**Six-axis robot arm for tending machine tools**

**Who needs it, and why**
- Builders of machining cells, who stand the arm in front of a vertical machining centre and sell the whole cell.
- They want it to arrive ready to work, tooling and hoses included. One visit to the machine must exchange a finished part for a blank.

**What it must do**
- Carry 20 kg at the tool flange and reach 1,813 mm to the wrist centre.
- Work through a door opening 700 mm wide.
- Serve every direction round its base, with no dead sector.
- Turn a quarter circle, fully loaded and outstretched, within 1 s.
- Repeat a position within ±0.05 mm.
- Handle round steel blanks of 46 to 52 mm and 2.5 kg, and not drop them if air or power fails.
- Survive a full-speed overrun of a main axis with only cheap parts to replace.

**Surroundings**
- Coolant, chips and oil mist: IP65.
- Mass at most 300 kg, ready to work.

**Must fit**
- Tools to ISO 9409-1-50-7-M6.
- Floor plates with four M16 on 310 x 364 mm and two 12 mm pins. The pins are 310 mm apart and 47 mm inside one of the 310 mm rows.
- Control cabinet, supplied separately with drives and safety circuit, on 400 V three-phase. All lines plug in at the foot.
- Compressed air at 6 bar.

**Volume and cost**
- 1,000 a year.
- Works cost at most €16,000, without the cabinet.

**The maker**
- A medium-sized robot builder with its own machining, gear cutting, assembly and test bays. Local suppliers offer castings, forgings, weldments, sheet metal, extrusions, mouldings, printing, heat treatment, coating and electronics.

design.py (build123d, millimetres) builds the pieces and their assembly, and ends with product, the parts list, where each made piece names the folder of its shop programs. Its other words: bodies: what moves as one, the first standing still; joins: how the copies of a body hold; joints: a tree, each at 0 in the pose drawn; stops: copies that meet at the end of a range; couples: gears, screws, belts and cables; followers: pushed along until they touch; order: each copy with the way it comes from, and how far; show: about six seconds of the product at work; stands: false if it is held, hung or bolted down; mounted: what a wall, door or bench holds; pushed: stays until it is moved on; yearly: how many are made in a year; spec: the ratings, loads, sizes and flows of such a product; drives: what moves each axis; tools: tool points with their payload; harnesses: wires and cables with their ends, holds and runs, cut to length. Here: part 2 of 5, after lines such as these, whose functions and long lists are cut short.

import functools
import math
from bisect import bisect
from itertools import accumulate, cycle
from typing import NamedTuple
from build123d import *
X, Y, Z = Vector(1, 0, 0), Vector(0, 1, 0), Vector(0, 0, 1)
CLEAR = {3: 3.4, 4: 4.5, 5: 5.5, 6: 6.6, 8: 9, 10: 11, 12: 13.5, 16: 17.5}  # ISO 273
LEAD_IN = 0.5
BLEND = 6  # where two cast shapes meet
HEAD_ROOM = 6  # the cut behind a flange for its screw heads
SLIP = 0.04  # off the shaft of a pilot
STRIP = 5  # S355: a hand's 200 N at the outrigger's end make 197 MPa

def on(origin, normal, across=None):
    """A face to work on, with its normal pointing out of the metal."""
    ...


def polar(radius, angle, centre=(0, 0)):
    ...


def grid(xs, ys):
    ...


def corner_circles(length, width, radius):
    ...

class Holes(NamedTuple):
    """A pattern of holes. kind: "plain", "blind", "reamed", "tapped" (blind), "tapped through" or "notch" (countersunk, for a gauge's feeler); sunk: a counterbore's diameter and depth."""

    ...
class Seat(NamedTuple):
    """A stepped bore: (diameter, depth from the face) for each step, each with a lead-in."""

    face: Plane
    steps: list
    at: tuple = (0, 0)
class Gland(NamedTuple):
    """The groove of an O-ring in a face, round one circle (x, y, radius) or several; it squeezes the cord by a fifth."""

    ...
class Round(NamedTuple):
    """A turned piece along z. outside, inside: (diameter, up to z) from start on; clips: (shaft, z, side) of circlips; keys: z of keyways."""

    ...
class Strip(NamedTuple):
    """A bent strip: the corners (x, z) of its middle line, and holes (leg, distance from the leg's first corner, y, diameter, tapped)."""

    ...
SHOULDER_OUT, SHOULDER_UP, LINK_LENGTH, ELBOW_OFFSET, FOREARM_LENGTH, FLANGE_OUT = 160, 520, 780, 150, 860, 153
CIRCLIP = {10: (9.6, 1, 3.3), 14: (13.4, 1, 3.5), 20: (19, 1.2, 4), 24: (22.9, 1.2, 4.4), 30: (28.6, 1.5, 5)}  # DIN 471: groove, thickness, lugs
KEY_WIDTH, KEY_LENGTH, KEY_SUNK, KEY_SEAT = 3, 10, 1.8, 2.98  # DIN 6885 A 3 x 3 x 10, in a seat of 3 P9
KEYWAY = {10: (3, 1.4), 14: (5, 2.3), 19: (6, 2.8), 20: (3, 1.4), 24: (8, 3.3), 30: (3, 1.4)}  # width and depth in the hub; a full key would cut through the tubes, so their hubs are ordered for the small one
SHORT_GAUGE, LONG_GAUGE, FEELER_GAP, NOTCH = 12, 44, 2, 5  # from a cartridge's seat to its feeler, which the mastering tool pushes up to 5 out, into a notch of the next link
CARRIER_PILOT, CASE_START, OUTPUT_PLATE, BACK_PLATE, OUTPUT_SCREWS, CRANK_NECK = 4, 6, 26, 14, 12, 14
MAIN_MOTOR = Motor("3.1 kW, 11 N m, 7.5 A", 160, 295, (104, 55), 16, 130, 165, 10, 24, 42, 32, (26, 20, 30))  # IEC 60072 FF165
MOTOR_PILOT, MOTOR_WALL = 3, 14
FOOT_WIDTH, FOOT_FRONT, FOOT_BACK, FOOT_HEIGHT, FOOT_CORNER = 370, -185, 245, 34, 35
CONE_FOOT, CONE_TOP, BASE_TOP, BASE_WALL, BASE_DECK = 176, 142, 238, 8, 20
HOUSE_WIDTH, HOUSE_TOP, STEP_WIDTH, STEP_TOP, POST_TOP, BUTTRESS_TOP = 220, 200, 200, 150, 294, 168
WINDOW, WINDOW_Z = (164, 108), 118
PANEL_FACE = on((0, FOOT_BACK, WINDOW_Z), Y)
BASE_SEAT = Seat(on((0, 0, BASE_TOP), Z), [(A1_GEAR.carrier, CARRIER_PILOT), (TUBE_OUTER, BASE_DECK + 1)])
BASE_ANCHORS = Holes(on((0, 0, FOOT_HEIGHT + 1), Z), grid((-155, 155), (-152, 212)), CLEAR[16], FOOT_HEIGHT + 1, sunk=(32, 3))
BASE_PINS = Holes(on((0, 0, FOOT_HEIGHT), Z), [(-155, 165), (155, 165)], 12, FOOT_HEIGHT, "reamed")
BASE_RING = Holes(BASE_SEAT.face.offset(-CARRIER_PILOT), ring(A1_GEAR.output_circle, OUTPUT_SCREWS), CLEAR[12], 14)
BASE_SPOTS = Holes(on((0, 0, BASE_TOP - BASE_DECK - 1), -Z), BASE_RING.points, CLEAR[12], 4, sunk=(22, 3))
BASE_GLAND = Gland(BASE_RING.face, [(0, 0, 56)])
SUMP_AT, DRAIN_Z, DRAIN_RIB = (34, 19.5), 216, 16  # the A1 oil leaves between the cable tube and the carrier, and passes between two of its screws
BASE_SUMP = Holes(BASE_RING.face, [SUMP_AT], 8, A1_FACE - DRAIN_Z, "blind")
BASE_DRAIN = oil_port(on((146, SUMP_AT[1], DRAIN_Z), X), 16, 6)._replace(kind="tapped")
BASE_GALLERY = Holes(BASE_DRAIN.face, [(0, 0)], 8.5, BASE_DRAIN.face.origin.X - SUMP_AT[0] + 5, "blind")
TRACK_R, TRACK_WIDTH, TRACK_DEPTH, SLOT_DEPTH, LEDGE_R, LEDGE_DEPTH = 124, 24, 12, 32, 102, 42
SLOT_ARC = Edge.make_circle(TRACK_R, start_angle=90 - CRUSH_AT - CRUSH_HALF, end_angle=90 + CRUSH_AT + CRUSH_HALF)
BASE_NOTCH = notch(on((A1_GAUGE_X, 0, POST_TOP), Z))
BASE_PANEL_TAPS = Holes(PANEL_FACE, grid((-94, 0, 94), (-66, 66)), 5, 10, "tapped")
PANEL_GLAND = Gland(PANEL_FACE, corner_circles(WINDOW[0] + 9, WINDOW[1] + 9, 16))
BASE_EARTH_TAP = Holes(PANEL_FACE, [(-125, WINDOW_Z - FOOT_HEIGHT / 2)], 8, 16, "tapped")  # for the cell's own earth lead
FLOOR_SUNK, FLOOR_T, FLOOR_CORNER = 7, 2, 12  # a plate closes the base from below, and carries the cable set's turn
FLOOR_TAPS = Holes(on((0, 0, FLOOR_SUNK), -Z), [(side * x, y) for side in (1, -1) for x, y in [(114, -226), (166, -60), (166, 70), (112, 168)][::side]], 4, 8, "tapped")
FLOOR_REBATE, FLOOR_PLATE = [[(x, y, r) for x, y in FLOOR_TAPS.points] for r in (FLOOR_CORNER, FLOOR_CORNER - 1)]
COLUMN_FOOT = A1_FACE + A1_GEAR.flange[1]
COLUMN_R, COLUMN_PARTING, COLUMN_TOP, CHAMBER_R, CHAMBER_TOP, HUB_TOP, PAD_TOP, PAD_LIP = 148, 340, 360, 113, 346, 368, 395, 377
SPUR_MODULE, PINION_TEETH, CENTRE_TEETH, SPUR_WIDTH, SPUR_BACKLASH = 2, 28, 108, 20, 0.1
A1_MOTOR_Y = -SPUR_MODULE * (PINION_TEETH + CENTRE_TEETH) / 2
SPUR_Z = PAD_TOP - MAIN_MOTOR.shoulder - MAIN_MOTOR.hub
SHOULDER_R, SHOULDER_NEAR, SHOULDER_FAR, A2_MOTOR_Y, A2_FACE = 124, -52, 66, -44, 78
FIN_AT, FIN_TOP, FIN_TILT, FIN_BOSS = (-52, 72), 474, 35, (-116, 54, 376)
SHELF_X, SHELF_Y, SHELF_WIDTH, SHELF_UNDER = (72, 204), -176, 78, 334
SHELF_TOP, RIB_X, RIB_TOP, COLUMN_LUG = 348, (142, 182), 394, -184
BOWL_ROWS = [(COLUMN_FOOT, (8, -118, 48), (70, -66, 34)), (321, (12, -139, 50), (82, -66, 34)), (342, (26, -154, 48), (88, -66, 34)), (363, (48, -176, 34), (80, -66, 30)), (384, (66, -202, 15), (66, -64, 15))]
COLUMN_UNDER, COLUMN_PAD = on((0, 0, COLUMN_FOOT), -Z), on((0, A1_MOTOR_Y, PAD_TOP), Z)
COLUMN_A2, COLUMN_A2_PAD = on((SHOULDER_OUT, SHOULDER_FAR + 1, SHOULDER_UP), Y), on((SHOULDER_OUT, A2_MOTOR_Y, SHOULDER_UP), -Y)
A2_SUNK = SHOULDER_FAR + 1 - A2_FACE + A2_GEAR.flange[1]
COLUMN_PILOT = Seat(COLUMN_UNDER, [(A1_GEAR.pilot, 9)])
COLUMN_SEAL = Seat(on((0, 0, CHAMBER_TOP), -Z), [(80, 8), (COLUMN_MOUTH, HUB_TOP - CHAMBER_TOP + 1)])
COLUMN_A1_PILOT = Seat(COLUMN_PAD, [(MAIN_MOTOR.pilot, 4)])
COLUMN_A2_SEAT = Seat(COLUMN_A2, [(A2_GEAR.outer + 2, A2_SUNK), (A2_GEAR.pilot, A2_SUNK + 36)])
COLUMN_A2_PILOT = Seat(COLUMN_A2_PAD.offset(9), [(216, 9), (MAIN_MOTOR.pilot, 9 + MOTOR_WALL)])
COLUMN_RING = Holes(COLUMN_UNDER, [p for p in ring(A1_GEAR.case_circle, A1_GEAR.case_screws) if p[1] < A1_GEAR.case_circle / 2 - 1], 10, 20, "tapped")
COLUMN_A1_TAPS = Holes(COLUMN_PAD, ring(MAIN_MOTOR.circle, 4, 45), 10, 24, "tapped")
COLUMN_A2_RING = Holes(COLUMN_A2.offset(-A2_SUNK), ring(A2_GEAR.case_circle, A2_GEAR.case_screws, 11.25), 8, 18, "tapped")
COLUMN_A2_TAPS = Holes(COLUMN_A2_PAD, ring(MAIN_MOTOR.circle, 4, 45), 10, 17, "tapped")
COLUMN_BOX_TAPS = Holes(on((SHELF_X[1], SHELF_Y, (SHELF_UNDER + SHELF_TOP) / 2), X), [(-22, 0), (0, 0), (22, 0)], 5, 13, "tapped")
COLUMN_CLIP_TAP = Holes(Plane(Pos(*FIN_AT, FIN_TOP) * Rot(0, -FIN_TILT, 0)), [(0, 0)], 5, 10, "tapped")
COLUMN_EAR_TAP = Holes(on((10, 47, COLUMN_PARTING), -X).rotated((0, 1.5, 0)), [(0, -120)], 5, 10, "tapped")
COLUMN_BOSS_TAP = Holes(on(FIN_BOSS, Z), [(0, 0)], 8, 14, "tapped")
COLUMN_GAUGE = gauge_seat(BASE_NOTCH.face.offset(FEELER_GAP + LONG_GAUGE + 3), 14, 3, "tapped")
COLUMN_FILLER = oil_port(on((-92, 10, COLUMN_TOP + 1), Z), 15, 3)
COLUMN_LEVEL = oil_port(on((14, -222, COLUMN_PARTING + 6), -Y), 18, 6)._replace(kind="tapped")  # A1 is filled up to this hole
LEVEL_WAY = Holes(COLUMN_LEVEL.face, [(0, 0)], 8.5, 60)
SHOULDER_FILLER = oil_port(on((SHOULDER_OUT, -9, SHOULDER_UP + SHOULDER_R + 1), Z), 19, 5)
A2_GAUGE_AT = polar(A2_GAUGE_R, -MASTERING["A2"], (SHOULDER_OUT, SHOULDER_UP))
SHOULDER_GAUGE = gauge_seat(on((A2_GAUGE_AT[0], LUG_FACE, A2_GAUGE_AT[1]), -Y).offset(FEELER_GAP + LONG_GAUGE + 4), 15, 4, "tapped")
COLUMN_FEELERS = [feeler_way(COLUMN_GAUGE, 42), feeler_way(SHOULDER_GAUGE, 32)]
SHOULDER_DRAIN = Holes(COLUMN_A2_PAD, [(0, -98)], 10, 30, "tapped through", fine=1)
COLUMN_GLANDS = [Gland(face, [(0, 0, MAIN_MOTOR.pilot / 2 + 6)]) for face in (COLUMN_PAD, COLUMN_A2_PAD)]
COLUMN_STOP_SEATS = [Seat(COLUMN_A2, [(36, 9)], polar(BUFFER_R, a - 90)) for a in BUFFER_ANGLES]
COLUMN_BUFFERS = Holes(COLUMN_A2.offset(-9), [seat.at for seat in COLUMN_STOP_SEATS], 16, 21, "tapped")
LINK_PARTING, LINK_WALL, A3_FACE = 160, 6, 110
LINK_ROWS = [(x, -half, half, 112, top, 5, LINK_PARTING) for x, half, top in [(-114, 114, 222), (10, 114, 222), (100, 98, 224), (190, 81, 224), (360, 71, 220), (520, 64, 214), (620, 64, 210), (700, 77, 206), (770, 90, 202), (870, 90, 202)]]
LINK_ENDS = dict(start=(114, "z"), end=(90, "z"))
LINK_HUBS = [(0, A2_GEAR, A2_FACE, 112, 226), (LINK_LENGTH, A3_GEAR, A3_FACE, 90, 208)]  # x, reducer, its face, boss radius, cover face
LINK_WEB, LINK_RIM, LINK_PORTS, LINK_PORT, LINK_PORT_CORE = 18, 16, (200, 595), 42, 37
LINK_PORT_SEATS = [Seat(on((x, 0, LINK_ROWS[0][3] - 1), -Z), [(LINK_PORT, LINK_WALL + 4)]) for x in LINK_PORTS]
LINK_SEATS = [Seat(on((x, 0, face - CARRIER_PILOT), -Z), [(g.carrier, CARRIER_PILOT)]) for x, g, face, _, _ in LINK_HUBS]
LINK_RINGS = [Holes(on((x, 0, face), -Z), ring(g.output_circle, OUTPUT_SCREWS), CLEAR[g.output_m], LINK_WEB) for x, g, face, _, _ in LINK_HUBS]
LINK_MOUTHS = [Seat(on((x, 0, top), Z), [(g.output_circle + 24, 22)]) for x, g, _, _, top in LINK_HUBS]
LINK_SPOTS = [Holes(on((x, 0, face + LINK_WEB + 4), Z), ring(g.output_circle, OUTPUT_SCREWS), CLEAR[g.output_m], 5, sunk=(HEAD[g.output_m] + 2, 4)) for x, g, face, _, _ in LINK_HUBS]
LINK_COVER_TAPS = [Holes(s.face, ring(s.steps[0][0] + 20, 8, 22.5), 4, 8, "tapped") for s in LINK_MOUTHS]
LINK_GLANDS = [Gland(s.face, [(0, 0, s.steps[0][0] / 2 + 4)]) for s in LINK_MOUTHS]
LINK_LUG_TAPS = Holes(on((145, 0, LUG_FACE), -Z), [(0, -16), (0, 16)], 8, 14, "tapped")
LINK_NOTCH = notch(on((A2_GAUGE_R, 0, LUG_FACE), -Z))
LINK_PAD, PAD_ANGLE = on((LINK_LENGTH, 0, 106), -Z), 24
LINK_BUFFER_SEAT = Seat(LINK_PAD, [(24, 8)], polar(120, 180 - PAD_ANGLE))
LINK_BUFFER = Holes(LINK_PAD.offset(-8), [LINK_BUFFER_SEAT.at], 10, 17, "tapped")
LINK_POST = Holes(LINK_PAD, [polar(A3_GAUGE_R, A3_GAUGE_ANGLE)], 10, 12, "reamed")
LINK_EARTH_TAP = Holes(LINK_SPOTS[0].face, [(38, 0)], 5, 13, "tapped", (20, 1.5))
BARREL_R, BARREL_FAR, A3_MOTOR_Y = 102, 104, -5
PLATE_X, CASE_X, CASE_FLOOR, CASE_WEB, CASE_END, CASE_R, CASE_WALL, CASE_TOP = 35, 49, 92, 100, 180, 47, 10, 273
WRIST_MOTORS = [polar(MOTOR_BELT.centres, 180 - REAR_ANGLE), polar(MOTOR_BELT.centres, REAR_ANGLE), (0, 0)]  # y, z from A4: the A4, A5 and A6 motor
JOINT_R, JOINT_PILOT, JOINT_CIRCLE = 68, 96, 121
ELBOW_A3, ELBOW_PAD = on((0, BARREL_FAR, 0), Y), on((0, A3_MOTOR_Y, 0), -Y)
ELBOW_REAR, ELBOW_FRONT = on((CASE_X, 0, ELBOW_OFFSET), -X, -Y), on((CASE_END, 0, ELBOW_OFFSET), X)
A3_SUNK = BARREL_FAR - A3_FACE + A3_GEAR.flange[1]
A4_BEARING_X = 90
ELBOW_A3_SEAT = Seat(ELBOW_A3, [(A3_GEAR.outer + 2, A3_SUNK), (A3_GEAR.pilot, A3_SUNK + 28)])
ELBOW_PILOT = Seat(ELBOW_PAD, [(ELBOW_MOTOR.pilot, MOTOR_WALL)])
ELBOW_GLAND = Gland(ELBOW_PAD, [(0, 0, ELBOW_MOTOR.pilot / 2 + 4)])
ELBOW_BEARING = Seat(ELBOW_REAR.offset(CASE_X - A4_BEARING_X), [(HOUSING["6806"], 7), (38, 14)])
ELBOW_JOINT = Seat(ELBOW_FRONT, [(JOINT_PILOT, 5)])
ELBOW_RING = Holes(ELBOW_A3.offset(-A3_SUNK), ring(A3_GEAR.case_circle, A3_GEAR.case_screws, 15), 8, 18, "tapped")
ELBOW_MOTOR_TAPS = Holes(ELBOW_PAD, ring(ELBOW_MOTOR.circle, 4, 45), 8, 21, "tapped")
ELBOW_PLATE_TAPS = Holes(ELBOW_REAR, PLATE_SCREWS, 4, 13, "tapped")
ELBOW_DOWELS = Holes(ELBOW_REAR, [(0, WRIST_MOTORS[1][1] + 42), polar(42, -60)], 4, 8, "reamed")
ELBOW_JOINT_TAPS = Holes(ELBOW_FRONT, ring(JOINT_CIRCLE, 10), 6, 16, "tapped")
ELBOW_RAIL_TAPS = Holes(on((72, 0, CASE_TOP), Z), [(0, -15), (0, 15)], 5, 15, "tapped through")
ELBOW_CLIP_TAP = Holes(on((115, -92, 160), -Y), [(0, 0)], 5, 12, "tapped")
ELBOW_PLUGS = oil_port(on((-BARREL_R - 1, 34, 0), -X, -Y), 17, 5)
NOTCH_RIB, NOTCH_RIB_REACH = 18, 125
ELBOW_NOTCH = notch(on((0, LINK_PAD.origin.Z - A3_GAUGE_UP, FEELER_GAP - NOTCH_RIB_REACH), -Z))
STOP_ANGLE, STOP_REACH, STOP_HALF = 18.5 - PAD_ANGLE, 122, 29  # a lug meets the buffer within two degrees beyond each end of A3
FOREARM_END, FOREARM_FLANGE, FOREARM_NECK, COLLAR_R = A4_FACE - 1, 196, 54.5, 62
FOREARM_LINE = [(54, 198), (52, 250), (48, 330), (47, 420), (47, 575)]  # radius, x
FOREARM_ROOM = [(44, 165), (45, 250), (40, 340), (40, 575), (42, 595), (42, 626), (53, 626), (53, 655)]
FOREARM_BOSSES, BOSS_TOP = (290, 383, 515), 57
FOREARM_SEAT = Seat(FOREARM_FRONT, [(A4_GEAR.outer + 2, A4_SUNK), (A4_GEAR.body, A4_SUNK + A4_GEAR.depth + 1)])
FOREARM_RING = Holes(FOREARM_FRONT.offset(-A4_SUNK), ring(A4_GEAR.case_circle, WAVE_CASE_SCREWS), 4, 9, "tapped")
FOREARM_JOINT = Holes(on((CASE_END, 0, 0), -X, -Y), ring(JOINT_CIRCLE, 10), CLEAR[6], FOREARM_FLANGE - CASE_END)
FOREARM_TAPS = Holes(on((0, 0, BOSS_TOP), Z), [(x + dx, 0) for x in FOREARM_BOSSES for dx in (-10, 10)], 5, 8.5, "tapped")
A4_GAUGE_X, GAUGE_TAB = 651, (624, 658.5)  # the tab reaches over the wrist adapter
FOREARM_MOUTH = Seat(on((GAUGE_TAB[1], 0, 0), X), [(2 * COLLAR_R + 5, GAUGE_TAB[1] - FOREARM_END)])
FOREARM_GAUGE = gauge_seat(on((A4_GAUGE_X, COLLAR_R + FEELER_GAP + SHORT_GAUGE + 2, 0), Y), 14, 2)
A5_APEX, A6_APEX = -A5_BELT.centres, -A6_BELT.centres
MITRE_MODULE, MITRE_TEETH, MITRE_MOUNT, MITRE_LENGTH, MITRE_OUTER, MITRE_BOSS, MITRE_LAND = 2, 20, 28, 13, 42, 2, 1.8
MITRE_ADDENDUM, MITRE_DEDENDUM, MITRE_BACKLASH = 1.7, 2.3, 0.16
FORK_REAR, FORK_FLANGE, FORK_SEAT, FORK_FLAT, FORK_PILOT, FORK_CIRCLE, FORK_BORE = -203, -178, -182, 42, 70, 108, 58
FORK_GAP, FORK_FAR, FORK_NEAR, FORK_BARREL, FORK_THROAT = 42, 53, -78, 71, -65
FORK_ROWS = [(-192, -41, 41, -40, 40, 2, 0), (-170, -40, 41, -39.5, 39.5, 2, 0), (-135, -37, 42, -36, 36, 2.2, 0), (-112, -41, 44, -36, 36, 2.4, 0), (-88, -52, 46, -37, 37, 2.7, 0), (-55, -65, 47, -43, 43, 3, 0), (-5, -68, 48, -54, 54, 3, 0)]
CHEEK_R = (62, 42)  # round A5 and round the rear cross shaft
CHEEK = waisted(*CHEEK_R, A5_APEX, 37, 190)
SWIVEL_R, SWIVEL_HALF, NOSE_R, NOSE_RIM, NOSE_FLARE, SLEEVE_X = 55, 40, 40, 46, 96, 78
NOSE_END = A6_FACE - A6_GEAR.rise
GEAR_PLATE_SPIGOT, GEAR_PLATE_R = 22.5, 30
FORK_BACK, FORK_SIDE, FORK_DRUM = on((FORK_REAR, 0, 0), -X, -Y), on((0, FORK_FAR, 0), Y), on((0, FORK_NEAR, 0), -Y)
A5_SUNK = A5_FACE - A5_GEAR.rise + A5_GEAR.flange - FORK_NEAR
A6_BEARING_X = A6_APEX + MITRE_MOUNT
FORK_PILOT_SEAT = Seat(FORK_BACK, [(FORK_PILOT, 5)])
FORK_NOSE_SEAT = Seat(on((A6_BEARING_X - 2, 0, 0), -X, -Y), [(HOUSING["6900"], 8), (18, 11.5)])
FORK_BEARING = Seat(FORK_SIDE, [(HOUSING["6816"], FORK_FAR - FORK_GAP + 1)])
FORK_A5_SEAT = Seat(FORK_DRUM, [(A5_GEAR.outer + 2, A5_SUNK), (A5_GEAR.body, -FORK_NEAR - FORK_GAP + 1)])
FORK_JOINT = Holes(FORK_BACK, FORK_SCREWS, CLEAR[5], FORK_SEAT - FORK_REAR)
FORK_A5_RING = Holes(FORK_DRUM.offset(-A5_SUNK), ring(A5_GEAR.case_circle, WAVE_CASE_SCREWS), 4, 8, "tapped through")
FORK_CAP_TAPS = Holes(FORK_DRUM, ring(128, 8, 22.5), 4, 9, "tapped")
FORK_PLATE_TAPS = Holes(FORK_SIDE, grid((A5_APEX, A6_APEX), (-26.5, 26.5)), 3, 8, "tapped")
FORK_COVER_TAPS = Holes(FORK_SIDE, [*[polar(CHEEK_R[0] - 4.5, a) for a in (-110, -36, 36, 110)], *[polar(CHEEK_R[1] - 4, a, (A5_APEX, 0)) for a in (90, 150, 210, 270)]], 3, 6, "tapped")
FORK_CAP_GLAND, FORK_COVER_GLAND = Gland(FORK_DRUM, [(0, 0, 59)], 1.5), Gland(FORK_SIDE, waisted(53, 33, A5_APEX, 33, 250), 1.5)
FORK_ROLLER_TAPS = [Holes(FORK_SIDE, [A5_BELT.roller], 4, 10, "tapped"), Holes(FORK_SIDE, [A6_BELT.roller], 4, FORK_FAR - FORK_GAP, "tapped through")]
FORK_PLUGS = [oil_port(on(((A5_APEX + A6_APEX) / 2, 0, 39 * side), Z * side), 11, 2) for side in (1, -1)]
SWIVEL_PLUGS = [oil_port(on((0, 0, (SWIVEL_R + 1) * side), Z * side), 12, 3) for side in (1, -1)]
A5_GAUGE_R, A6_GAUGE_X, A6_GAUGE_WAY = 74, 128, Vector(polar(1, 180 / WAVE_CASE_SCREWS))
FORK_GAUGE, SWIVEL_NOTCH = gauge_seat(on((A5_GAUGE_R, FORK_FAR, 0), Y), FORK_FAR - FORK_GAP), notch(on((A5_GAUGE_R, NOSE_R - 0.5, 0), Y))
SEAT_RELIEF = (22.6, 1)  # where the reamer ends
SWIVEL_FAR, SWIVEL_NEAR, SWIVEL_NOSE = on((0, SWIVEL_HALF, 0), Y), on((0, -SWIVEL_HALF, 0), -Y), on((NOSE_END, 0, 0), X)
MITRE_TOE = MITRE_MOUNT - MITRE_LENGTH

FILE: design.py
CLIP_BRACKET = Strip([(26, 0), (0, 0), (0, -170)], 40, [*[(0, 8, y, 5, True) for y in (-10, 10)], (1, 158, 0, 5, True)], STRIP)
BUNDLE, GREY_CONDUIT, CLIP_BAND, CLIP_REACH = 22, 34.6, 2.5, 22
CLAMPS = {"Harness clamp": BUNDLE, "Conduit clamp": GREY_CONDUIT, "Resolver clamp": 14, "Data clamp": 4.4}
BOOT_DEPTH, BOOT_GRIP, BOOT_LIP, BOOT_BEND = 33, 8, 3, 80  # a bell mouth sinks the conduit's swivelling end into each cover, so that its bend lies close to the link arm
PANEL_PORTS = {"motor": (0, 0), "data": (-62, -37), "signal": (-62, 37), "air": (62, -37), "earth": (62, 30)}
PANEL_HOLES = {"data": 20, "signal": 16, "air": 14}
INLET, INLET_SCREWS, PANEL_CUTOUT = (113, 43), (103, 32), (82, 35)  # heavy-duty bulkhead housing, size 16 B
PANEL_BRACKET = (CLIP_REACH, 28)
EARTH_BAR, EARTH_BAR_Y, EARTH_WAYS, EARTH_PITCH = (84, 9, 9), -36, 9, 7
EARTH_BAR_HOLES = Holes(on((0, 0, EARTH_BAR[2]), Z), [(-37, 0), (37, 0)], CLEAR[4], EARTH_BAR[2])

# Resolver box: a hood on a plate that carries the sockets and the board. z runs from the plate into the hood, x upward
BOX_SIZE, BOX_FLANGE, BOX_WALL, BOX_Z, SOCKET_PLATE_T = (120, 72, 106), (124, 90), 2.5, 271, 5
BOX_FACE = on((SHELF_X[1], SHELF_Y, BOX_Z), -X, Z)
BOX_GLAND = Gland(Plane.XY, corner_circles(BOX_SIZE[0] - 1, BOX_SIZE[1] - 1, 7), 1.5)
BOX_TAPS = Holes(Plane.XY, grid((-48, 0, 48), (-41, 41)), 4, SOCKET_PLATE_T, "tapped through")
BOX_SOCKETS = Holes(Plane.XY, [*grid((-26, 0, 26), [14]), *grid((26, 0, -26), [-14]), (-46, 0)], 16.2, SOCKET_PLATE_T)  # A1 to A6, and data
BOX_SOCKET = Round(-9, [(16, -3), (20, 0), (16, 10)])
BOX_MOUNT = Holes(Plane.XY, [(COLUMN_BOX_TAPS.face.origin.Z - BOX_Z, y) for y, _ in COLUMN_BOX_TAPS.points], CLEAR[5], SOCKET_PLATE_T)
BOX_GROMMET = Seat(Plane.XY, [(26, SOCKET_PLATE_T)], (141, 0))
SOCKET_PLATE = [(-54, -37, 8), (70, -37, 8), (*BOX_GROMMET.at, 20), (70, 37, 8), (-54, 37, 8)]
BOARD, BOARD_CORNER, BOARD_HOLES, BOARD_POST = (88, 56, 1.6), 3, grid((-39, 39), (-23, 23)), 50
BOARD_TAPS = Holes(Plane.XY, BOARD_HOLES, 3, SOCKET_PLATE_T, "tapped through")


def section(x, y0, y1, z0, z1, n, mid, slope, side):
    """The outline across X at x: y0 to y1 wide at height mid, z0 to z1 high. n: 2 an ellipse, 3 full, 6 nearly square; (above, below) if they differ. Both halves lean in from mid by slope, the draft."""
    y, half, edges = (y0 + y1) / 2, (y1 - y0) / 2, []
    for high, power in zip((z1 - mid, z0 - mid), n if isinstance(n, tuple) else (n, n)):
        if abs(high) < 1e-6:
            edges.append(Edge.make_line((x, y1, mid), (x, y0, mid)))
            continue
        lean = min(slope * abs(high), 0.6 * half)
        turns = [k * math.pi / 400 for k in range(401)]
        rise = [abs(math.sin(t)) ** (2 / power) if 0 < k < 400 else 0 for k, t in enumerate(turns)]
        fine = [Vector(x, y + (half - lean * r) * math.copysign(abs(math.cos(t)) ** (2 / power), math.cos(t)), mid + high * r) for t, r in zip(turns, rise)]
        run = [0, *accumulate((b - a).length for a, b in zip(fine, fine[1:]))]
        spots = [(bisect(run, s := run[-1] * k / 12) - 1, s) for k in range(1, 12)]
        points = [fine[0], *(fine[i] + (fine[i + 1] - fine[i]) * ((s - run[i]) / (run[i + 1] - run[i])) for i, s in spots), fine[-1]]
        ways = [Vector(0, -lean, way * high).normalized() * (run[-1] / 12) for way in (1, -1)]
        edges.append(Edge.make_spline(points, ways, parameters=list(range(13)), scale=False))
    return Wire([edges[side < 0], Edge.make_line((x, y0, mid), (x, y1, mid))] if side else edges)


def rounded(s, depth, how):
    """Rows that close the end s over depth: a "dome", a barrel about "y" or "z" (which narrows at its tip, for draft), or "flat" with an edge of that radius."""
    x, y0, y1, z0, z1, n, mid = s
    y, out = (y0 + y1) / 2, []
    for f in (0.12, 0.2, 0.3, 0.4, 0.5, 0.6, 0.7, 0.8, 0.87, 0.93, 0.97, 0.99, 1):
        fy, fz = {"dome": (f, f), "y": (1, f), "z": (f, 1 - (1 - f) ** 4 * 1.3), "flat": (1, 1)}[how]
        edge = abs(depth) * (1 - f) * (how == "flat")
        out.append((x + depth * (1 - math.sqrt(1 - f * f)), y + (y0 - y) * fy + edge, y + (y1 - y) * fy - edge, mid + (z0 - mid) * fz + edge, mid + (z1 - mid) * fz - edge, n, mid))
    return out


def even(rows):
    """Rows at even steps, on curves that pass through the given ones and never overshoot them: a loft through uneven sections bulges."""
    flat = [(*r[:5], *(r[5] if isinstance(r[5], tuple) else (r[5], r[5])), r[6]) for r in rows]
    steps = [math.hypot(b[0] - a[0], max(abs(v - u) for u, v in zip(a[1:5], b[1:5]))) for a, b in zip(flat, flat[1:])]
    rates = [[(v - u) / h for u, v in zip(a, b)] for a, b, h in zip(flat, flat[1:], steps)]
    slopes = [rates[0], *([2 * p * q / (p + q) if p * q > 0 else 0 for p, q in zip(a, b)] for a, b in zip(rates, rates[1:])), rates[-1]]
    out, count = [], min(max(round(sum(steps) / 15), 20), 40)
    for i in range(count):
        s, k = i * sum(steps) / (count - 1), 0
        while k < len(steps) - 1 and s > steps[k]:
            s, k = s - steps[k], k + 1
        t, h = s / steps[k], steps[k]
        r = [(1 + 2 * t) * (1 - t) ** 2 * a + t * (1 - t) ** 2 * h * p + t * t * (3 - 2 * t) * b + t * t * (t - 1) * h * q for a, b, p, q in zip(flat[k], flat[k + 1], slopes[k], slopes[k + 1])]
        out.append((*r[:5], (r[5], r[6]), r[7]))
    return out


def laid(rows, wall, start, end, past):
    rows = [(*r[:5], r[5] if len(r) > 5 else 2.5, r[6] if len(r) > 6 else (r[3] + r[4]) / 2) for r in rows]
    if wall:
        slope = lambda k, i: (rows[min(k + 1, len(rows) - 1)][i] - rows[max(k - 1, 0)][i]) / (rows[min(k + 1, len(rows) - 1)][0] - rows[max(k - 1, 0)][0])
        rows = [(r[0], *(r[i] + wall * math.hypot(1, slope(k, i)) * (1 if i % 2 else -1) for i in range(1, 5)), *r[5:]) for k, r in enumerate(rows)]
    for way, how in ((1, start), (-1, end)):
        first, rest = (rows[0], rows[1:]) if way > 0 else (rows[-1], rows[-2::-1])
        first = (first[0] + way * (wall if how else -past * bool(wall)), *first[1:])
        rows = ((rounded(first, way * max(how[0] - wall, 1), how[1]) if how else [first]) + rest)[::way]
    return even(rows)


def body(rows, wall=0.0, start=None, end=None, side=0, past=1.0, draft=1.5, at=Plane.XY):
    """A smooth solid along X through rows (x, y0, y1, z0, z1, n, mid); n and mid may be left off; mid = z0 (a flat bottom) is for solid bodies with square or dome ends only.
    start, end: (depth, "dome", "y", "z" or "flat") closes that end inside the first or last x, round or with an edge radius, and the next row lies further in than depth; None cuts it square and leaves it open.
    With wall: the room inside, which runs past an open end. side: 1 or -1 gives only what lies above or below mid; a room then reaches 1 past it, so that a half shell is the one less the other. at: where X, Y and Z lie."""
    rows = [(*r[:6], r[6] - side * bool(wall)) for r in laid(rows, wall, start, end, past)]
    near = [(rows[max(k - 1, 0)], rows[min(k + 1, len(rows) - 1)]) for k in range(len(rows))]
    steep = [min(math.hypot(1, max(abs(b[1] - a[1]), abs(b[2] - a[2])) / (b[0] - a[0])), 4) for a, b in near]
    return Solid.make_loft([at * section(*r, math.tan(math.radians(draft)) * s, side) for r, s in zip(rows, steep)])


def polygon(points, plane=Plane.XY):
    return Face(Wire.make_polygon([plane.from_local_coords(p) for p in points]))


def turn(profile, plane=Plane.XY, mode=Mode.ADD):
    """Revolves (radius, height) points about the plane's normal."""
    revolve(polygon([(r, 0, h) for r, h in profile], plane), Axis(plane.origin, plane.z_dir), mode=mode)


def disc(plane, d, low, high, bore=0, mode=Mode.ADD):
    turn([(bore / 2, low), (d / 2, low), (d / 2, high), (bore / 2, high)], plane, mode)


def block(xs, ys, zs, mode=Mode.ADD):
    with Locations((xs[0], ys[0], zs[0])):
        Box(xs[1] - xs[0], ys[1] - ys[0], zs[1] - zs[0], align=Align.MIN, mode=mode)


def blend(builder, radius=BLEND):
    """Rounds the edges that the last feature left on the body."""
    fillet(builder.edges(Select.NEW), radius)


def pad(xs, ys, z, corner, plane=Plane.XY):
    with BuildSketch(plane.offset(z)) as sketch:
        with Locations((sum(xs) / 2, sum(ys) / 2)):
            RectangleRounded(xs[1] - xs[0], ys[1] - ys[0], corner)
    return sketch.sketch.face()


def drafted(xs, ys, corner, low, high, parting=None, edge=0, draft=1.5, plane=Plane.XY):
    """A rounded block that narrows both ways from its parting."""
    parting = low if parting is None else parting
    with BuildPart() as lump:
        for end in (high, low):
            if end != parting:
                less = abs(end - parting) * math.tan(math.radians(draft))
                loft([pad(xs, ys, parting, corner, plane), pad((xs[0] + less, xs[1] - less), (ys[0] + less, ys[1] - less), end, corner, plane)], ruled=True)
        if edge:
            fillet(lump.faces().sort_by(Axis(plane.origin, plane.z_dir))[-1].edges(), edge)
    return lump.part


def tangents(circles):
    """The straights of a band round circles (x, y, radius) that are given anticlockwise, with a negative radius for a hollow: start, end and the angle of the outward normal."""
    out = []
    for a, b in zip(circles, [*circles[1:], circles[0]]):
        angle = math.degrees(math.atan2(b[1] - a[1], b[0] - a[0]) - math.acos((a[2] - b[2]) / math.dist(a[:2], b[:2])))
        out.append((polar(a[2], angle, a), polar(b[2], angle, b), angle))
    return out


def band(circles, plane=Plane.XY):
    runs, edges = tangents(circles), []
    for k, (start, end, angle) in enumerate(runs):
        centre, (leave, _, onward) = circles[(k + 1) % len(runs)], runs[(k + 1) % len(runs)]
        points = [plane.from_local_coords(p) for p in (start, end, polar(centre[2], angle + (onward - angle) % math.copysign(360, centre[2]) / 2, centre), leave)]
        edges += [Edge.make_line(*points[:2]), Edge.make_three_point_arc(*points[1:])]
    return Face(Wire(edges))


def on_band(circles, along, depth):
    """The point so far along a band from the start of its first straight, and so deep inside it."""
    runs = tangents(circles)
    for (start, end, angle), (*_, onward), (x, y, r) in cycle(zip(runs, [*runs[1:], runs[0]], [*circles[1:], circles[0]])):
        straight, arc = math.dist(start, end), r * math.radians((onward - angle) % 360)
        if along < straight:
            return polar(-depth, angle, polar(along, angle + 90, start))
        if along < straight + arc:
            return polar(r - depth, angle + math.degrees((along - straight) / r), (x, y))
        along -= straight + arc


def spots(holes, rise=0.0):
    return [holes.face.location * Pos(*point, rise) for point in holes.points]


def hole_shape(holes):
    profile = [(0, 0), (holes.sunk[0] / 2, 0), (holes.sunk[0] / 2, -holes.sunk[1]), (holes.d / 2, -holes.sunk[1])] if holes.sunk else [(0, 0), (holes.d / 2, 0)]
    if holes.kind == "notch":
        profile = [(0, LEAD_IN), (NOTCH / 2 + LEAD_IN, LEAD_IN), (holes.d / 2, (holes.d - NOTCH) / 2)]
    profile.append((holes.d / 2, -holes.depth))
    if holes.kind == "tapped":
        profile += [(holes.drill / 2, -holes.depth), (holes.drill / 2, -holes.drill_depth)]
    if holes.kind == "reamed":
        profile += [(holes.d / 2 - 0.04, -holes.depth), (holes.d / 2 - 0.04, -holes.depth - 1)]
    return Solid.revolve(polygon([(r, 0, h) for r, h in [*profile, (0, profile[-1][1])]]), 360, Axis.Z)


def drill(*patterns):
    add([hole_shape(holes).moved(at) for holes in patterns for at in spots(holes)], mode=Mode.SUBTRACT)


def bore(*seats):
    for seat in seats:
        profile, top = [(0, 0)], 0
        for d, depth in seat.steps:
            profile += [(d / 2 + LEAD_IN, -top), (d / 2, -top - LEAD_IN), (d / 2, -depth)]
            top = depth
        turn([*profile, (0, -top)], Plane(seat.face.location * Pos(*seat.at)), Mode.SUBTRACT)


def cut_slot(slot):
    extrude(band(slot.circles, slot.face), slot.depth, -slot.face.z_dir, mode=Mode.SUBTRACT)


def gland_outline(gland, grow=0.0):
    circles = [(x, y, r + grow) for x, y, r in gland.circles]
    return band(circles) if len(circles) > 1 else Face(Wire.make_circle(circles[0][2]))


def cut_glands(*glands):
    for gland in glands:
        track = Face(gland_outline(gland, gland.width / 2).outer_wire(), [gland_outline(gland, -gland.width / 2).outer_wire()])
        extrude(track.moved(gland.face.location), gland.depth, -gland.face.z_dir, mode=Mode.SUBTRACT)


def contour(piece, side):
    """(radius, z) along the outside (1) or inside (-1) of a turned piece, with its edges chamfered."""
    steps, points, low = piece.outside if side > 0 else piece.inside, [], piece.start
    for k, (d, high) in enumerate(steps):
        r, edge = d / 2, piece.edge
        opens = k == 0 or side * (d - steps[k - 1][0]) > 0
        closes = side * (d - steps[k + 1][0]) > 0 if k + 1 < len(steps) else high == piece.outside[-1][1]
        points += [(r - side * edge, low), (r, low + edge)] if opens else [(r, low)]
        points += [(r, high - edge), (r - side * edge, high)] if closes else [(r, high)]
        low = high
    return points


def groove(clip):
    """Diameter, lower and upper flank of a circlip's groove."""
    shaft, z, side = clip
    return (CIRCLIP[shaft][0], *sorted((z, z + side * (CIRCLIP[shaft][1] + 0.1))))


def turned(piece):
    outside, inside = contour(piece, 1), contour(piece, -1)
    end, floor = outside[-1][1], inside[-1][1] if inside else piece.start
    turn([*outside, *([] if floor == end else [(0, end), (0, floor)]), *inside[::-1]])
    for clip in piece.clips:
        d, low, high = groove(clip)
        disc(Plane.XY, d + 4, low, high, d, Mode.SUBTRACT)
    for z in piece.keys:
        extrude(key_outline(Plane((seat_radius(piece, z) - KEY_SUNK, 0, z), x_dir=Z, z_dir=X), width=KEY_SEAT), KEY_WIDTH, mode=Mode.SUBTRACT)


def seat_radius(piece, z):
    return next(d / 2 for d, high in piece.outside if z < high)


def key_outline(plane, length=KEY_LENGTH, width=KEY_WIDTH):
    with BuildSketch(plane) as sketch:
        SlotOverall(length, width)
    return sketch.sketch


def keyway(d, low, high):
    width, depth = KEYWAY[d]
    block((0, d / 2 + depth), (-width / 2, width / 2), (low, high), Mode.SUBTRACT)


def gap_angle(radius, module, teeth, backlash):
    """Half the angle, in degrees, of the gap between two involute teeth of 20 degrees."""
    pitch, pressure = module * teeth / 2, math.radians(20)
    roll = math.acos(min(pitch * math.cos(pressure) / radius, 1))
    return math.degrees((math.pi * module / 2 + backlash) / (2 * pitch) - (math.tan(pressure) - pressure) + math.tan(roll) - roll)


def spur_outline(teeth):
    pitch, edges = SPUR_MODULE * teeth / 2, []
    radii = [pitch + SPUR_MODULE * f for f in (-1.25, -0.8, -0.4, 0, 0.5, 1.1)]
    for k in range(teeth):
        flank = lambda gap, side: [Vector(polar(r, 360 * (gap + 0.5) / teeth + side * gap_angle(r, SPUR_MODULE, teeth, SPUR_BACKLASH))) for r in radii]
        rise, fall, onward = flank(k, 1), flank(k + 1, -1), flank(k + 1, 1)
        edges += [Edge.make_spline(rise), Edge.make_line(rise[-1], fall[-1]), Edge.make_spline(fall[::-1]), Edge.make_line(fall[0], onward[0])]
    return Face(Wire(edges))


def mitre_flank(count):
    """Points up one flank of a mitre gear's gap, on the back cone, from its apex."""
    cone = MITRE_MODULE * MITRE_TEETH / math.sqrt(2)
    radii = [cone - MITRE_DEDENDUM + (MITRE_DEDENDUM + MITRE_ADDENDUM + 0.3) * k / (count - 1) for k in range(count)]
    flat = [polar(r, gap_angle(r, MITRE_MODULE, 2 * cone / MITRE_MODULE, MITRE_BACKLASH)) for r in radii]
    return [Vector(up / math.sqrt(2), across, (up - 2 * cone) / math.sqrt(2)) for up, across in flat]


def mitre_blank(d):
    """The outside of a mitre gear, from its back to its toe. Its boss bears on the inner ring only, and flares at 45 degrees over the keyway."""
    cone = MITRE_MODULE * MITRE_TEETH / math.sqrt(2)
    slope = (cone + MITRE_ADDENDUM) / (cone - MITRE_ADDENDUM)
    return [(d / 2 + MITRE_LAND, 0), (d / 2 + MITRE_LAND + MITRE_BOSS, MITRE_BOSS), (MITRE_OUTER / 2, MITRE_BOSS), (MITRE_OUTER / 2, MITRE_MOUNT - MITRE_OUTER / 2 / slope), (MITRE_TOE * slope, MITRE_LENGTH)]


def leg_face(strip, leg, along=0.0, y=0.0):
    """The upper face of a strip's leg, with x along the leg."""
    a, b = [Vector(x, 0, z) for x, z in strip.corners[leg:leg + 2]]
    way = (b - a).normalized()
    return Plane(a + way * along + Y * y + way.cross(Y) * strip.t / 2, x_dir=way, z_dir=way.cross(Y))


def strip_section(strip):
    sides = []
    for side in (1, -1):
        normals = [leg_face(strip, k).z_dir * side for k in range(len(strip.corners) - 1)]
        pairs = zip([normals[0], *normals], [*normals, normals[-1]])
        sides.append([(Vector(x, 0, z) + (a + b) * (strip.t / 2 / (1 + a.dot(b))), side * a.cross(b).Y) for (x, z), (a, b) in zip(strip.corners, pairs)])
    face = polygon([p for p, _ in sides[0] + sides[1][::-1]])
    for point, outer in sides[0][1:-1] + sides[1][1:-1]:
        face = face.fillet_2d(strip.radius + strip.t * (outer > 0), [face.vertices().sort_by_distance(point)[0]])
    return face


def bent(strip):
    extrude(strip_section(strip), strip.width / 2, both=True)
    drill(*[Holes(leg_face(strip, leg, along, y), [(0, 0)], d, strip.t) for leg, along, y, d, _ in strip.holes])


# Castings: each is a skin less the rooms that its cores leave, and then machined
# Upright walls have draft toward the parting


@functools.cache
def base_skin():
    half = FOOT_WIDTH / 2
    with BuildPart() as skin:
        turn([(0, 0), (CONE_FOOT, 0), (CONE_TOP, BASE_TOP), (0, BASE_TOP)], on((0, 0, 0), Z, Y))
        add(drafted((-HOUSE_WIDTH / 2, HOUSE_WIDTH / 2), (0, FOOT_BACK + 30), 16, 0, HOUSE_TOP, edge=10))
        blend(skin)
        add(drafted((-STEP_WIDTH / 2, STEP_WIDTH / 2), (FOOT_FRONT + 3, 0), 20, 0, STEP_TOP, edge=12))
        blend(skin)
        add(drafted((-half, half), (FOOT_FRONT, FOOT_BACK + 3), FOOT_CORNER, 0, FOOT_HEIGHT, edge=4))
        blend(skin)
        loft([pad((3 - half, -120), (-60, 60), 0, 24), pad((-BUTTRESS_TOP, -120), (-24, 24), BASE_TOP - 2, 6)])  # buttress
        add(drafted((1 - BUTTRESS_TOP, -CONE_TOP), (-20, 20), 4, BASE_TOP - 4, POST_TOP, edge=2))  # post under the A1 gauge
        block((-half, half), (FOOT_BACK + 3, FOOT_BACK + 40), (0, BASE_TOP), Mode.SUBTRACT)
    return skin.part


@functools.cache
def base_room():
    with BuildPart() as room:
        turn([(0, 0), (CONE_FOOT - BASE_WALL, 0), (CONE_TOP - BASE_WALL + 3, BASE_TOP - BASE_DECK), (0, BASE_TOP - BASE_DECK)], on((0, 0, 0), Z, Y))
        fillet(room.edges().sort_by(Axis.Z)[-1], 12)
        add(drafted((BASE_WALL - HOUSE_WIDTH / 2, HOUSE_WIDTH / 2 - BASE_WALL), (0, FOOT_BACK - 15), 10, 0, HOUSE_TOP - BASE_WALL, edge=6))
        add(drafted((BASE_WALL - STEP_WIDTH / 2, STEP_WIDTH / 2 - BASE_WALL), (FOOT_FRONT + 3 + BASE_WALL, 0), 12, 0, STEP_TOP - BASE_WALL, edge=6))
        extrude(pad((-WINDOW[0] / 2, WINDOW[0] / 2), (-WINDOW[1] / 2, WINDOW[1] / 2), -30, 12, PANEL_FACE), 40)
        with BuildSketch(BASE_SEAT.face):  # ledge under the slot of the trailing stop
            with Locations((0, CONE_FOOT / 2 + 40)):
                Rectangle(2 * CONE_FOOT, CONE_FOOT)
            Circle(LEDGE_R, mode=Mode.SUBTRACT)
        extrude(amount=-LEDGE_DEPTH, mode=Mode.SUBTRACT)
        extrude(band([(*SUMP_AT, DRAIN_RIB / 2), (CONE_FOOT, SUMP_AT[1], DRAIN_RIB / 2)], Plane.XY.offset(DRAIN_Z - DRAIN_RIB / 2)), BASE_DECK, Z, mode=Mode.SUBTRACT)
    return room.part


def make_base():
    with BuildPart() as base:
        add(base_skin())
        add(base_room(), mode=Mode.SUBTRACT)
        split(bisect_by=PANEL_FACE, keep=Keep.BOTTOM)
        bore(BASE_SEAT)
        cut_glands(BASE_GLAND, PANEL_GLAND)
        with BuildSketch(BASE_SEAT.face):
            Circle(TRACK_R + TRACK_WIDTH / 2)
            Circle(TRACK_R - TRACK_WIDTH / 2, mode=Mode.SUBTRACT)
        extrude(amount=-TRACK_DEPTH, mode=Mode.SUBTRACT)
        with BuildSketch(BASE_SEAT.face):
            SlotArc(SLOT_ARC, TRACK_WIDTH)
        extrude(amount=-SLOT_DEPTH, mode=Mode.SUBTRACT)
        drill(BASE_ANCHORS, BASE_PINS, BASE_RING, BASE_SPOTS, BASE_PANEL_TAPS, BASE_EARTH_TAP, BASE_SUMP, BASE_DRAIN, BASE_NOTCH)
        extrude(band(FLOOR_REBATE, FLOOR_TAPS.face), FLOOR_SUNK, -Z, mode=Mode.SUBTRACT)
        drill(BASE_GALLERY, FLOOR_TAPS)
    return base.part


@functools.cache
def shoulder():
    """The upright of the column with the drum of the A2 reducer."""
    top, lean = SHOULDER_UP + SHOULDER_R + 1, 6
    with BuildPart() as drum:
        extrude(band([(SHOULDER_OUT, SHOULDER_UP, SHOULDER_R), (52, COLUMN_PARTING, 20), (160, COLUMN_PARTING + 30, 30)], Plane.XZ), SHOULDER_FAR, both=True)
        extrude(polygon([(SHOULDER_NEAR, COLUMN_PARTING), (SHOULDER_FAR, COLUMN_PARTING), (SHOULDER_FAR - lean, top), (SHOULDER_NEAR + lean, top)], Plane.YZ), 300, X, mode=Mode.INTERSECT)
    return drum.part


@functools.cache
def column_skin():
    side, deep, (ear_x, ear_z) = MAIN_MOTOR.side / 2 + 3, SHELF_WIDTH / 2, A2_GAUGE_AT
    with BuildPart() as shelf:  # of the resolver box, with its rib
        add(drafted((SHELF_X[0], SHELF_X[1] + 2), (SHELF_Y - deep, SHELF_Y + deep), 10, SHELF_UNDER, SHELF_TOP, COLUMN_PARTING))
        loft([pad((RIB_X[0] - flare, RIB_X[1] + flare / 2), (SHELF_Y - deep + 4 - flare / 10, -40), z, 8) for z, flare in ((COLUMN_PARTING, 30), (SHELF_TOP + 16, 7), (RIB_TOP, 0))])
        fillet(shelf.faces().sort_by(Axis.Z)[-1].edges(), 5)
    with BuildPart() as skin:
        turn([(0, COLUMN_FOOT), (COLUMN_R - 1, COLUMN_FOOT), (COLUMN_R, COLUMN_PARTING), (COLUMN_R - 0.5, COLUMN_TOP), (0, COLUMN_TOP)])
        fillet(skin.edges().sort_by(Axis.Z)[-1], 8)
        turn([(0, COLUMN_PARTING), (50, COLUMN_PARTING), (48, HUB_TOP), (0, HUB_TOP)])
        blend(skin)
        loft([pad((-118, -34), (FIN_AT[1] - 14, FIN_AT[1] + 12), COLUMN_TOP - 8, 7), pad((-11, 15), (-9, 9), 0, 7, COLUMN_CLIP_TAP.face)])  # fin of the harness
        blend(skin)
        add(drafted((COLUMN_LUG - 3, -130), (-26, 26), 12, COLUMN_FOOT + 2, COLUMN_PARTING + 3, COLUMN_PARTING, edge=2.5))  # lug of the A1 gauge
        loft([band([front, rear, (-rear[0], *rear[1:]), (-front[0], *front[1:])], Plane.XY.offset(z)) for z, front, rear in BOWL_ROWS])
        add(drafted((-side, side), (A1_MOTOR_Y - side, A1_MOTOR_Y + side + 6), 14, PAD_LIP, PAD_TOP))
        turn([(0, -1), (12, -1), (14, -3), (17, -32), (0, -32)], COLUMN_LEVEL.face)
        add(shoulder())
        add(drafted((10, 70), (27, SHOULDER_FAR + 1), 10, COLUMN_PARTING, 474, edge=5))  # ear of the rear buffer
        add(drafted((ear_x - 13, ear_x + 13), (28, 58), 5, ear_z - 30, ear_z + 13, edge=4))  # ear of the A2 gauge
        turn([(0, 0), (9, 0), (11, -2), (13, COLUMN_TOP - 8 - FIN_BOSS[2]), (0, COLUMN_TOP - 8 - FIN_BOSS[2])], COLUMN_BOSS_TAP.face)
        add(shelf.part)
    return skin.part


@functools.cache
def column_rooms():
    with BuildPart() as chamber:
        disc(Plane.XY, 2 * CHAMBER_R, COLUMN_FOOT - 10, CHAMBER_TOP)
        fillet(chamber.edges().sort_by(Axis.Z)[-1], 3)
        disc(Plane.XY, 58, CHAMBER_TOP, HUB_TOP + 1)
        disc(COLUMN_PAD, 72, SPUR_Z - 7 - PAD_TOP, 10)
    with BuildPart() as drum:
        depth = SHOULDER_FAR + 1 - A2_MOTOR_Y
        turn([(0, 0), (113, 0), (113, 3 - A2_SUNK), (92, 3 - A2_SUNK), (92, -30 - A2_SUNK), (108, -33 - A2_SUNK), (108, 29 - depth), (71, 27 - depth), (68, MOTOR_WALL - depth), (55, MOTOR_WALL - depth), (55, -depth - 10), (0, -depth - 10)], COLUMN_A2)
    with BuildPart() as pocket:  # lightens the upright from the link arm's side, and leaves a wall round the seats of both A2 stops
        extrude(band([(104, 376, 15), (57, 401, 11), (62, 379, 18)], Plane.XZ.offset(-SHOULDER_NEAR - 14)), SHOULDER_FAR - SHOULDER_NEAR, Y)
    return chamber.part, drum.part, pocket.part

def make_column():
    with BuildPart() as column:
        add(column_skin())
        add(column_rooms(), mode=Mode.SUBTRACT)
        split(bisect_by=Plane.YZ.offset(COLUMN_LUG))
        block((SHELF_X[1], SHELF_X[1] + 3), (SHELF_Y - SHELF_WIDTH, SHELF_Y + SHELF_WIDTH), (SHELF_UNDER, SHELF_TOP), Mode.SUBTRACT)
        bore(COLUMN_PILOT, COLUMN_SEAL, COLUMN_A1_PILOT, COLUMN_A2_SEAT, COLUMN_A2_PILOT, *COLUMN_STOP_SEATS)
        drill(COLUMN_RING, COLUMN_A1_TAPS, COLUMN_A2_RING, COLUMN_A2_TAPS, COLUMN_BOX_TAPS, COLUMN_CLIP_TAP, COLUMN_EAR_TAP, COLUMN_BOSS_TAP, COLUMN_BUFFERS, *COLUMN_FEELERS, LEVEL_WAY)
        drill(COLUMN_GAUGE, COLUMN_FILLER, COLUMN_LEVEL, SHOULDER_FILLER, SHOULDER_DRAIN, SHOULDER_GAUGE)
        cut_glands(*COLUMN_GLANDS)
    return column.part


@functools.cache
def link_skin():
    with BuildPart() as skin:
        add(body(LINK_ROWS, **LINK_ENDS))
        for (x, _, face, boss, top), mouth in zip(LINK_HUBS, LINK_MOUTHS):
            rim = mouth.steps[0][0] / 2 + LINK_RIM
            turn([(0, face - CARRIER_PILOT), (boss + 2, face - CARRIER_PILOT), (boss + 5, LINK_PARTING), (boss + 4, LINK_PARTING + 8), (rim + 2, LINK_PARTING + 14), (rim, top), (0, top)], on((x, 0, 0), Z, X if x == 0 else -X))
        add(drafted((100, 164), (-38, 38), 10, LINK_LUG_TAPS.face.origin.Z, 118, 118))  # lug that meets the A2 buffers
        add(drafted((LINK_LENGTH - 137, LINK_LENGTH - 70), (-67, 67), 12, LINK_PAD.origin.Z, 150, 150))  # pad of the A3 buffer and gauge
        blend(skin)
    return skin.part


@functools.cache
def link_room():
    with BuildPart() as room:
        add(body([(40, -106, 106, *LINK_ROWS[1][3:]), *LINK_ROWS[2:6], (610, -63, 63, 112, 210, 5, LINK_PARTING), (650, -62, 62, 122, 208, 3.5, LINK_PARTING), (760, -56, 56, 128, 196, 3.5, LINK_PARTING)], LINK_WALL))
        for (x, _, face, boss, top), mouth in zip(LINK_HUBS, LINK_MOUTHS):
            r, floor = mouth.steps[0][0] / 2 - 3, face + LINK_WEB + 3
            turn([(0, floor), (boss - 12, floor), (boss - 6, floor + 6), (boss - 6, LINK_PARTING - 4), (r + 6, top - 20), (r, top - 18), (r, top + 10), (0, top + 10)], on((x, 0, 0), Z, -X if x == 0 else X))
        add(drafted((80, 155), (-29, 29), 8, LINK_LUG_TAPS.face.origin.Z + 23, 130, 130))  # cores the lug
        for x in LINK_PORTS:
            disc(on((x, 0, 0), Z), LINK_PORT_CORE, 100, 140)
        disc(Plane(spots(LINK_BUFFER)[0]), 24, -28, 0, mode=Mode.SUBTRACT)  # boss round the A3 stop's screw
    return room.part


def make_link_arm():
    with BuildPart() as link:
        add(link_skin())
        add(link_room(), mode=Mode.SUBTRACT)
        bore(*LINK_SEATS, *LINK_MOUTHS, *LINK_PORT_SEATS, LINK_BUFFER_SEAT)
        drill(*LINK_RINGS, *LINK_SPOTS, *LINK_COVER_TAPS, LINK_LUG_TAPS, LINK_BUFFER, LINK_POST, LINK_NOTCH, LINK_EARTH_TAP)
        cut_glands(*LINK_GLANDS)
    return link.part


def case_circles(radius, spread=1.0):
    """The outline of the belt case round the three wrist motors."""
    return [(y * spread, z * spread, radius) for y, z in WRIST_MOTORS[::-1]]


def case_section(x, radius, spread=1.0):
    return band(case_circles(radius, spread), on((x, 0, ELBOW_OFFSET), X))


@functools.cache
def elbow_skin():
    side = on((0, 0, 0), Y)
    with BuildPart() as skin:
        loft([band([(10, -10, 84 - less), (100, -128, 44 - less), (130, -118, 34 - less)], side.offset(y)) for y, less in ((A3_MOTOR_Y, 3), (0, 0), (44, 2), (56, 12))], ruled=True)  # neck
        loft([pad((-90, CASE_X + less), (-250, less - 98), y, 3, side) for y, less in ((-10, 0.5), (0, 0), (60, 3))], ruled=True, mode=Mode.SUBTRACT)  # room for the motor plate
        loft([case_section(CASE_X, CASE_R), case_section(CASE_WEB + 4, CASE_R), case_section(CASE_END - 20, 58, 0.1)], ruled=True)
        turn([(0, -30), (JOINT_R - 8, -30), (JOINT_R, -22), (JOINT_R, 0), (0, 0)], ELBOW_FRONT)
        turn([(0, A3_MOTOR_Y), (BARREL_R - 3, A3_MOTOR_Y), (BARREL_R, 0), (BARREL_R - 2.5, BARREL_FAR), (0, BARREL_FAR)], side)
        blend(skin)
        add(drafted((BARREL_R - 16, STOP_REACH), (-STOP_HALF, STOP_HALF), 4, 0, BARREL_FAR, plane=side.rotated((0, -STOP_ANGLE, 0))))  # lug that meets the A3 buffer
        add(drafted((-NOTCH_RIB / 2, NOTCH_RIB / 2), (BARREL_R - 12, NOTCH_RIB_REACH), 3, 0, ELBOW_NOTCH.face.origin.Y + 7, plane=side))  # carries the notch of the A3 gauge
        add(drafted((58, 88), (-28, 28), 6, CASE_TOP - 8, CASE_TOP))  # pad of the hose rail
        blend(skin, BLEND / 2)
        turn([(0, 0), (11, 0), (16, -55), (0, -55)], ELBOW_CLIP_TAP.face)
        blend(skin)
    return skin.part


@functools.cache
def elbow_rooms():
    with BuildPart() as case:
        extrude(case_section(CASE_X - 10, CASE_R - CASE_WALL), CASE_FLOOR - CASE_X + 10, X)
        disc(on((0, 0, ELBOW_OFFSET), X), 64, A4_BEARING_X, CASE_FLOOR, mode=Mode.SUBTRACT)
        loft([case_section(CASE_WEB, CASE_R - 8), case_section(CASE_END - 28, 40, 0.04)], ruled=True)
        disc(ELBOW_FRONT, JOINT_PILOT - 6, -34, 10)
        disc(ELBOW_FRONT, 32, CASE_X - CASE_END, 0)
    with BuildPart() as barrel:
        depth = BARREL_FAR - A3_MOTOR_Y
        turn([(0, 10), (90, 10), (90, 3 - A3_SUNK), (72, 3 - A3_SUNK), (72, -24 - A3_SUNK), (88, -26 - A3_SUNK), (88, 30 - depth), (62, 28 - depth), (60, MOTOR_WALL - depth), (45, MOTOR_WALL - depth), (45, -depth - 10), (0, -depth - 10)], ELBOW_A3)
    return case.part, barrel.part


def make_elbow_housing():
    with BuildPart() as housing:
        add(elbow_skin())
        add(elbow_rooms(), mode=Mode.SUBTRACT)
        bore(ELBOW_A3_SEAT, ELBOW_PILOT, ELBOW_BEARING, ELBOW_JOINT)
        drill(ELBOW_RING, ELBOW_MOTOR_TAPS, ELBOW_PLATE_TAPS, ELBOW_DOWELS, ELBOW_JOINT_TAPS, ELBOW_RAIL_TAPS, ELBOW_CLIP_TAP, ELBOW_PLUGS, ELBOW_NOTCH)
        cut_glands(ELBOW_GLAND)
    return housing.part


@functools.cache
def forearm_skin():
    with BuildPart() as skin:
        with BuildSketch():
            with BuildLine():
                tube = Spline([(x, r) for r, x in FOREARM_LINE], tangents=[(1, -0.04), (1, 0)])
                flare = Spline(tube @ 1, (598, 53), (612, COLLAR_R), tangents=[(1, 0), (1, 0.2)])
                Polyline(flare @ 1, (FOREARM_END, COLLAR_R), (FOREARM_END, 0), (CASE_END, 0), (CASE_END, JOINT_R), (FOREARM_FLANGE + 1.5, JOINT_R), tube @ 0)
            make_face()
        revolve(axis=Axis.X)
        for x in FOREARM_BOSSES:
            add(drafted((x - 24, x + 24), (-15, 15), 10, 40, BOSS_TOP, draft=8))
            blend(skin)
        add(drafted(GAUGE_TAB, (COLLAR_R - 5, FOREARM_GAUGE.face.origin.Y - 1), 1, -10, 10, 0))
    return skin.part


@functools.cache
def forearm_room():
    with BuildPart() as room:
        turn([(0, FOREARM_ROOM[0][1]), *FOREARM_ROOM, (0, FOREARM_ROOM[-1][1])], Plane.YZ)
    return room.part


def make_forearm():
    with BuildPart() as forearm:
        add(forearm_skin())
        r = (JOINT_PILOT - SLIP) / 2
        turn([(0, CASE_END - 4), (r - LEAD_IN, CASE_END - 4), (r, CASE_END - 4 + LEAD_IN), (r, CASE_END), (0, CASE_END)], Plane.YZ)  # spigot
        add(forearm_room(), mode=Mode.SUBTRACT)
        disc(Plane.YZ, 2 * JOINT_R + 2, FOREARM_FLANGE, FOREARM_FLANGE + HEAD_ROOM, 2 * FOREARM_NECK, Mode.SUBTRACT)  # under the screw heads
        bore(FOREARM_MOUTH, FOREARM_SEAT)
        drill(FOREARM_RING, FOREARM_JOINT, FOREARM_TAPS, FOREARM_GAUGE)
    return forearm.part


def cheek(circles, z, less=0.0, plane=Plane.XY):
    """The outline round both wrist belts."""
    return band([(x, y, r - less) for x, y, r in circles], plane.offset(z))


def gauge_ear(z):
    return band([(A5_GAUGE_R, 0, 10), (CHEEK_R[0] - 18, 0, 16)], FORK_SIDE.offset(z))


@functools.cache
def fork_skin():
    with BuildPart() as skin:
        add(body(FORK_ROWS))
        turn([(0, FORK_REAR), (COLLAR_R, FORK_REAR), (COLLAR_R, FORK_FLANGE - 2), (38, FORK_FLANGE), (0, FORK_FLANGE)], Plane.YZ)
        blend(skin)
        turn([(0, 0), (FORK_BARREL - 1, 0), (FORK_BARREL, -3), (FORK_BARREL, FORK_NEAR + FORK_GAP - 2), (0, FORK_NEAR + FORK_GAP - 2)], FORK_DRUM)
        blend(skin)
        loft([cheek(CHEEK, z, less, FORK_SIDE) for z, less in ((-34, 8), (-14, 0), (0, 0))], ruled=True)
        for plug in FORK_PLUGS:
            turn([(0, 0), (10, 0), (15, -8), (0, -8)], plug.face)
        extrude(gauge_ear(0), FORK_FAR - FORK_GAP, -Y)
    return skin.part


@functools.cache
def fork_rooms():
    with BuildPart() as gap:  # clears the nose of the swivel housing at 130 degrees
        with BuildSketch(Plane.XZ) as sweep:
            Polygon((FORK_THROAT, 10.5), (FORK_THROAT, -10.5), (-122, -78), (90, -78), (90, 78), (-122, 78), align=None)
            fillet(sweep.vertices().group_by(Axis.X)[1], 12)
        extrude(amount=FORK_GAP, both=True)
    with BuildPart() as neck:
        turn([(0, FORK_REAR - 10), (FORK_BORE / 2, FORK_REAR - 10), (FORK_BORE / 2, A6_BEARING_X - 6), (FORK_BORE / 2 - 5, A6_BEARING_X - 1), (0, A6_BEARING_X - 1)], Plane.YZ)
        extrude(gear_plate_outline(GEAR_PLATE_SPIGOT - 2.5, 10, FORK_SIDE), FORK_FAR, -Y)
    with BuildPart() as drum:
        turn([(0, 10), (53, 10), (53, 3 - A5_SUNK), (42, 3 - A5_SUNK), (42, FORK_NEAR), (47, FORK_NEAR), (47, FORK_NEAR - FORK_FAR - 10), (0, FORK_NEAR - FORK_FAR - 10)], FORK_DRUM)
    return gap.part, neck.part, drum.part


def gear_plate_outline(radius, z, plane=Plane.XY):
    return band([(A6_APEX, 0, radius), (A5_APEX, 0, radius)], plane.offset(z))


def make_wrist_fork():
    with BuildPart() as fork:
        add(fork_skin())
        for room in fork_rooms():
            add(room, mode=Mode.SUBTRACT)
        extrude(gear_plate_outline(GEAR_PLATE_SPIGOT, 0, FORK_SIDE), FORK_FAR - 12, -Y, mode=Mode.SUBTRACT)
        for heights in ((FORK_FLAT, COLLAR_R + 1), (-COLLAR_R - 1, -FORK_FLAT)):  # under the screw heads
            block((FORK_SEAT, FORK_SEAT + HEAD_ROOM), (-COLLAR_R, COLLAR_R), heights, Mode.SUBTRACT)
        block((FORK_REAR, 0), (FORK_FAR, COLLAR_R + 1), (-COLLAR_R, COLLAR_R), Mode.SUBTRACT)
        bore(FORK_PILOT_SEAT, FORK_NOSE_SEAT, FORK_BEARING, FORK_A5_SEAT)
        drill(FORK_JOINT, FORK_A5_RING, FORK_CAP_TAPS, FORK_PLATE_TAPS, FORK_COVER_TAPS, *FORK_ROLLER_TAPS, *FORK_PLUGS, FORK_GAUGE)
        disc(FORK_NOSE_SEAT.face.offset(-FORK_NOSE_SEAT.steps[0][1]), SEAT_RELIEF[0], 0, SEAT_RELIEF[1], mode=Mode.SUBTRACT)
        cut_glands(FORK_CAP_GLAND, FORK_COVER_GLAND)
    return fork.part


@functools.cache
def swivel_skin():
    with BuildPart() as skin:
        disc(on((0, 0, 0), Y, -X), 2 * SWIVEL_R, -SWIVEL_HALF - 2, SWIVEL_HALF + 2)
        turn([(0, 0), (NOSE_R - 0.5, 0), (NOSE_R - 0.5, NOSE_FLARE - 2), (NOSE_RIM, NOSE_FLARE + 3), (NOSE_RIM, NOSE_END), (0, NOSE_END)], Plane.YZ)
        blend(skin)
    return skin.part


@functools.cache
def swivel_room():
    with BuildPart() as room:
        disc(on((0, 0, 0), Y, -X), 2 * SWIVEL_R - 14, -MITRE_MOUNT, MITRE_MOUNT)
        fillet(room.edges().filter_by(GeomType.CIRCLE), 5)
        disc(SWIVEL_FAR, 54, -20, 10)
        turn([(0, 0), (22, 0), (22, 50), (31, 66), (31, NOSE_END + 10), (0, NOSE_END + 10)], Plane.YZ)
        for plug in SWIVEL_PLUGS:
            disc(plug.face, 22, -plug.depth, 0, mode=Mode.SUBTRACT)
    return room.part
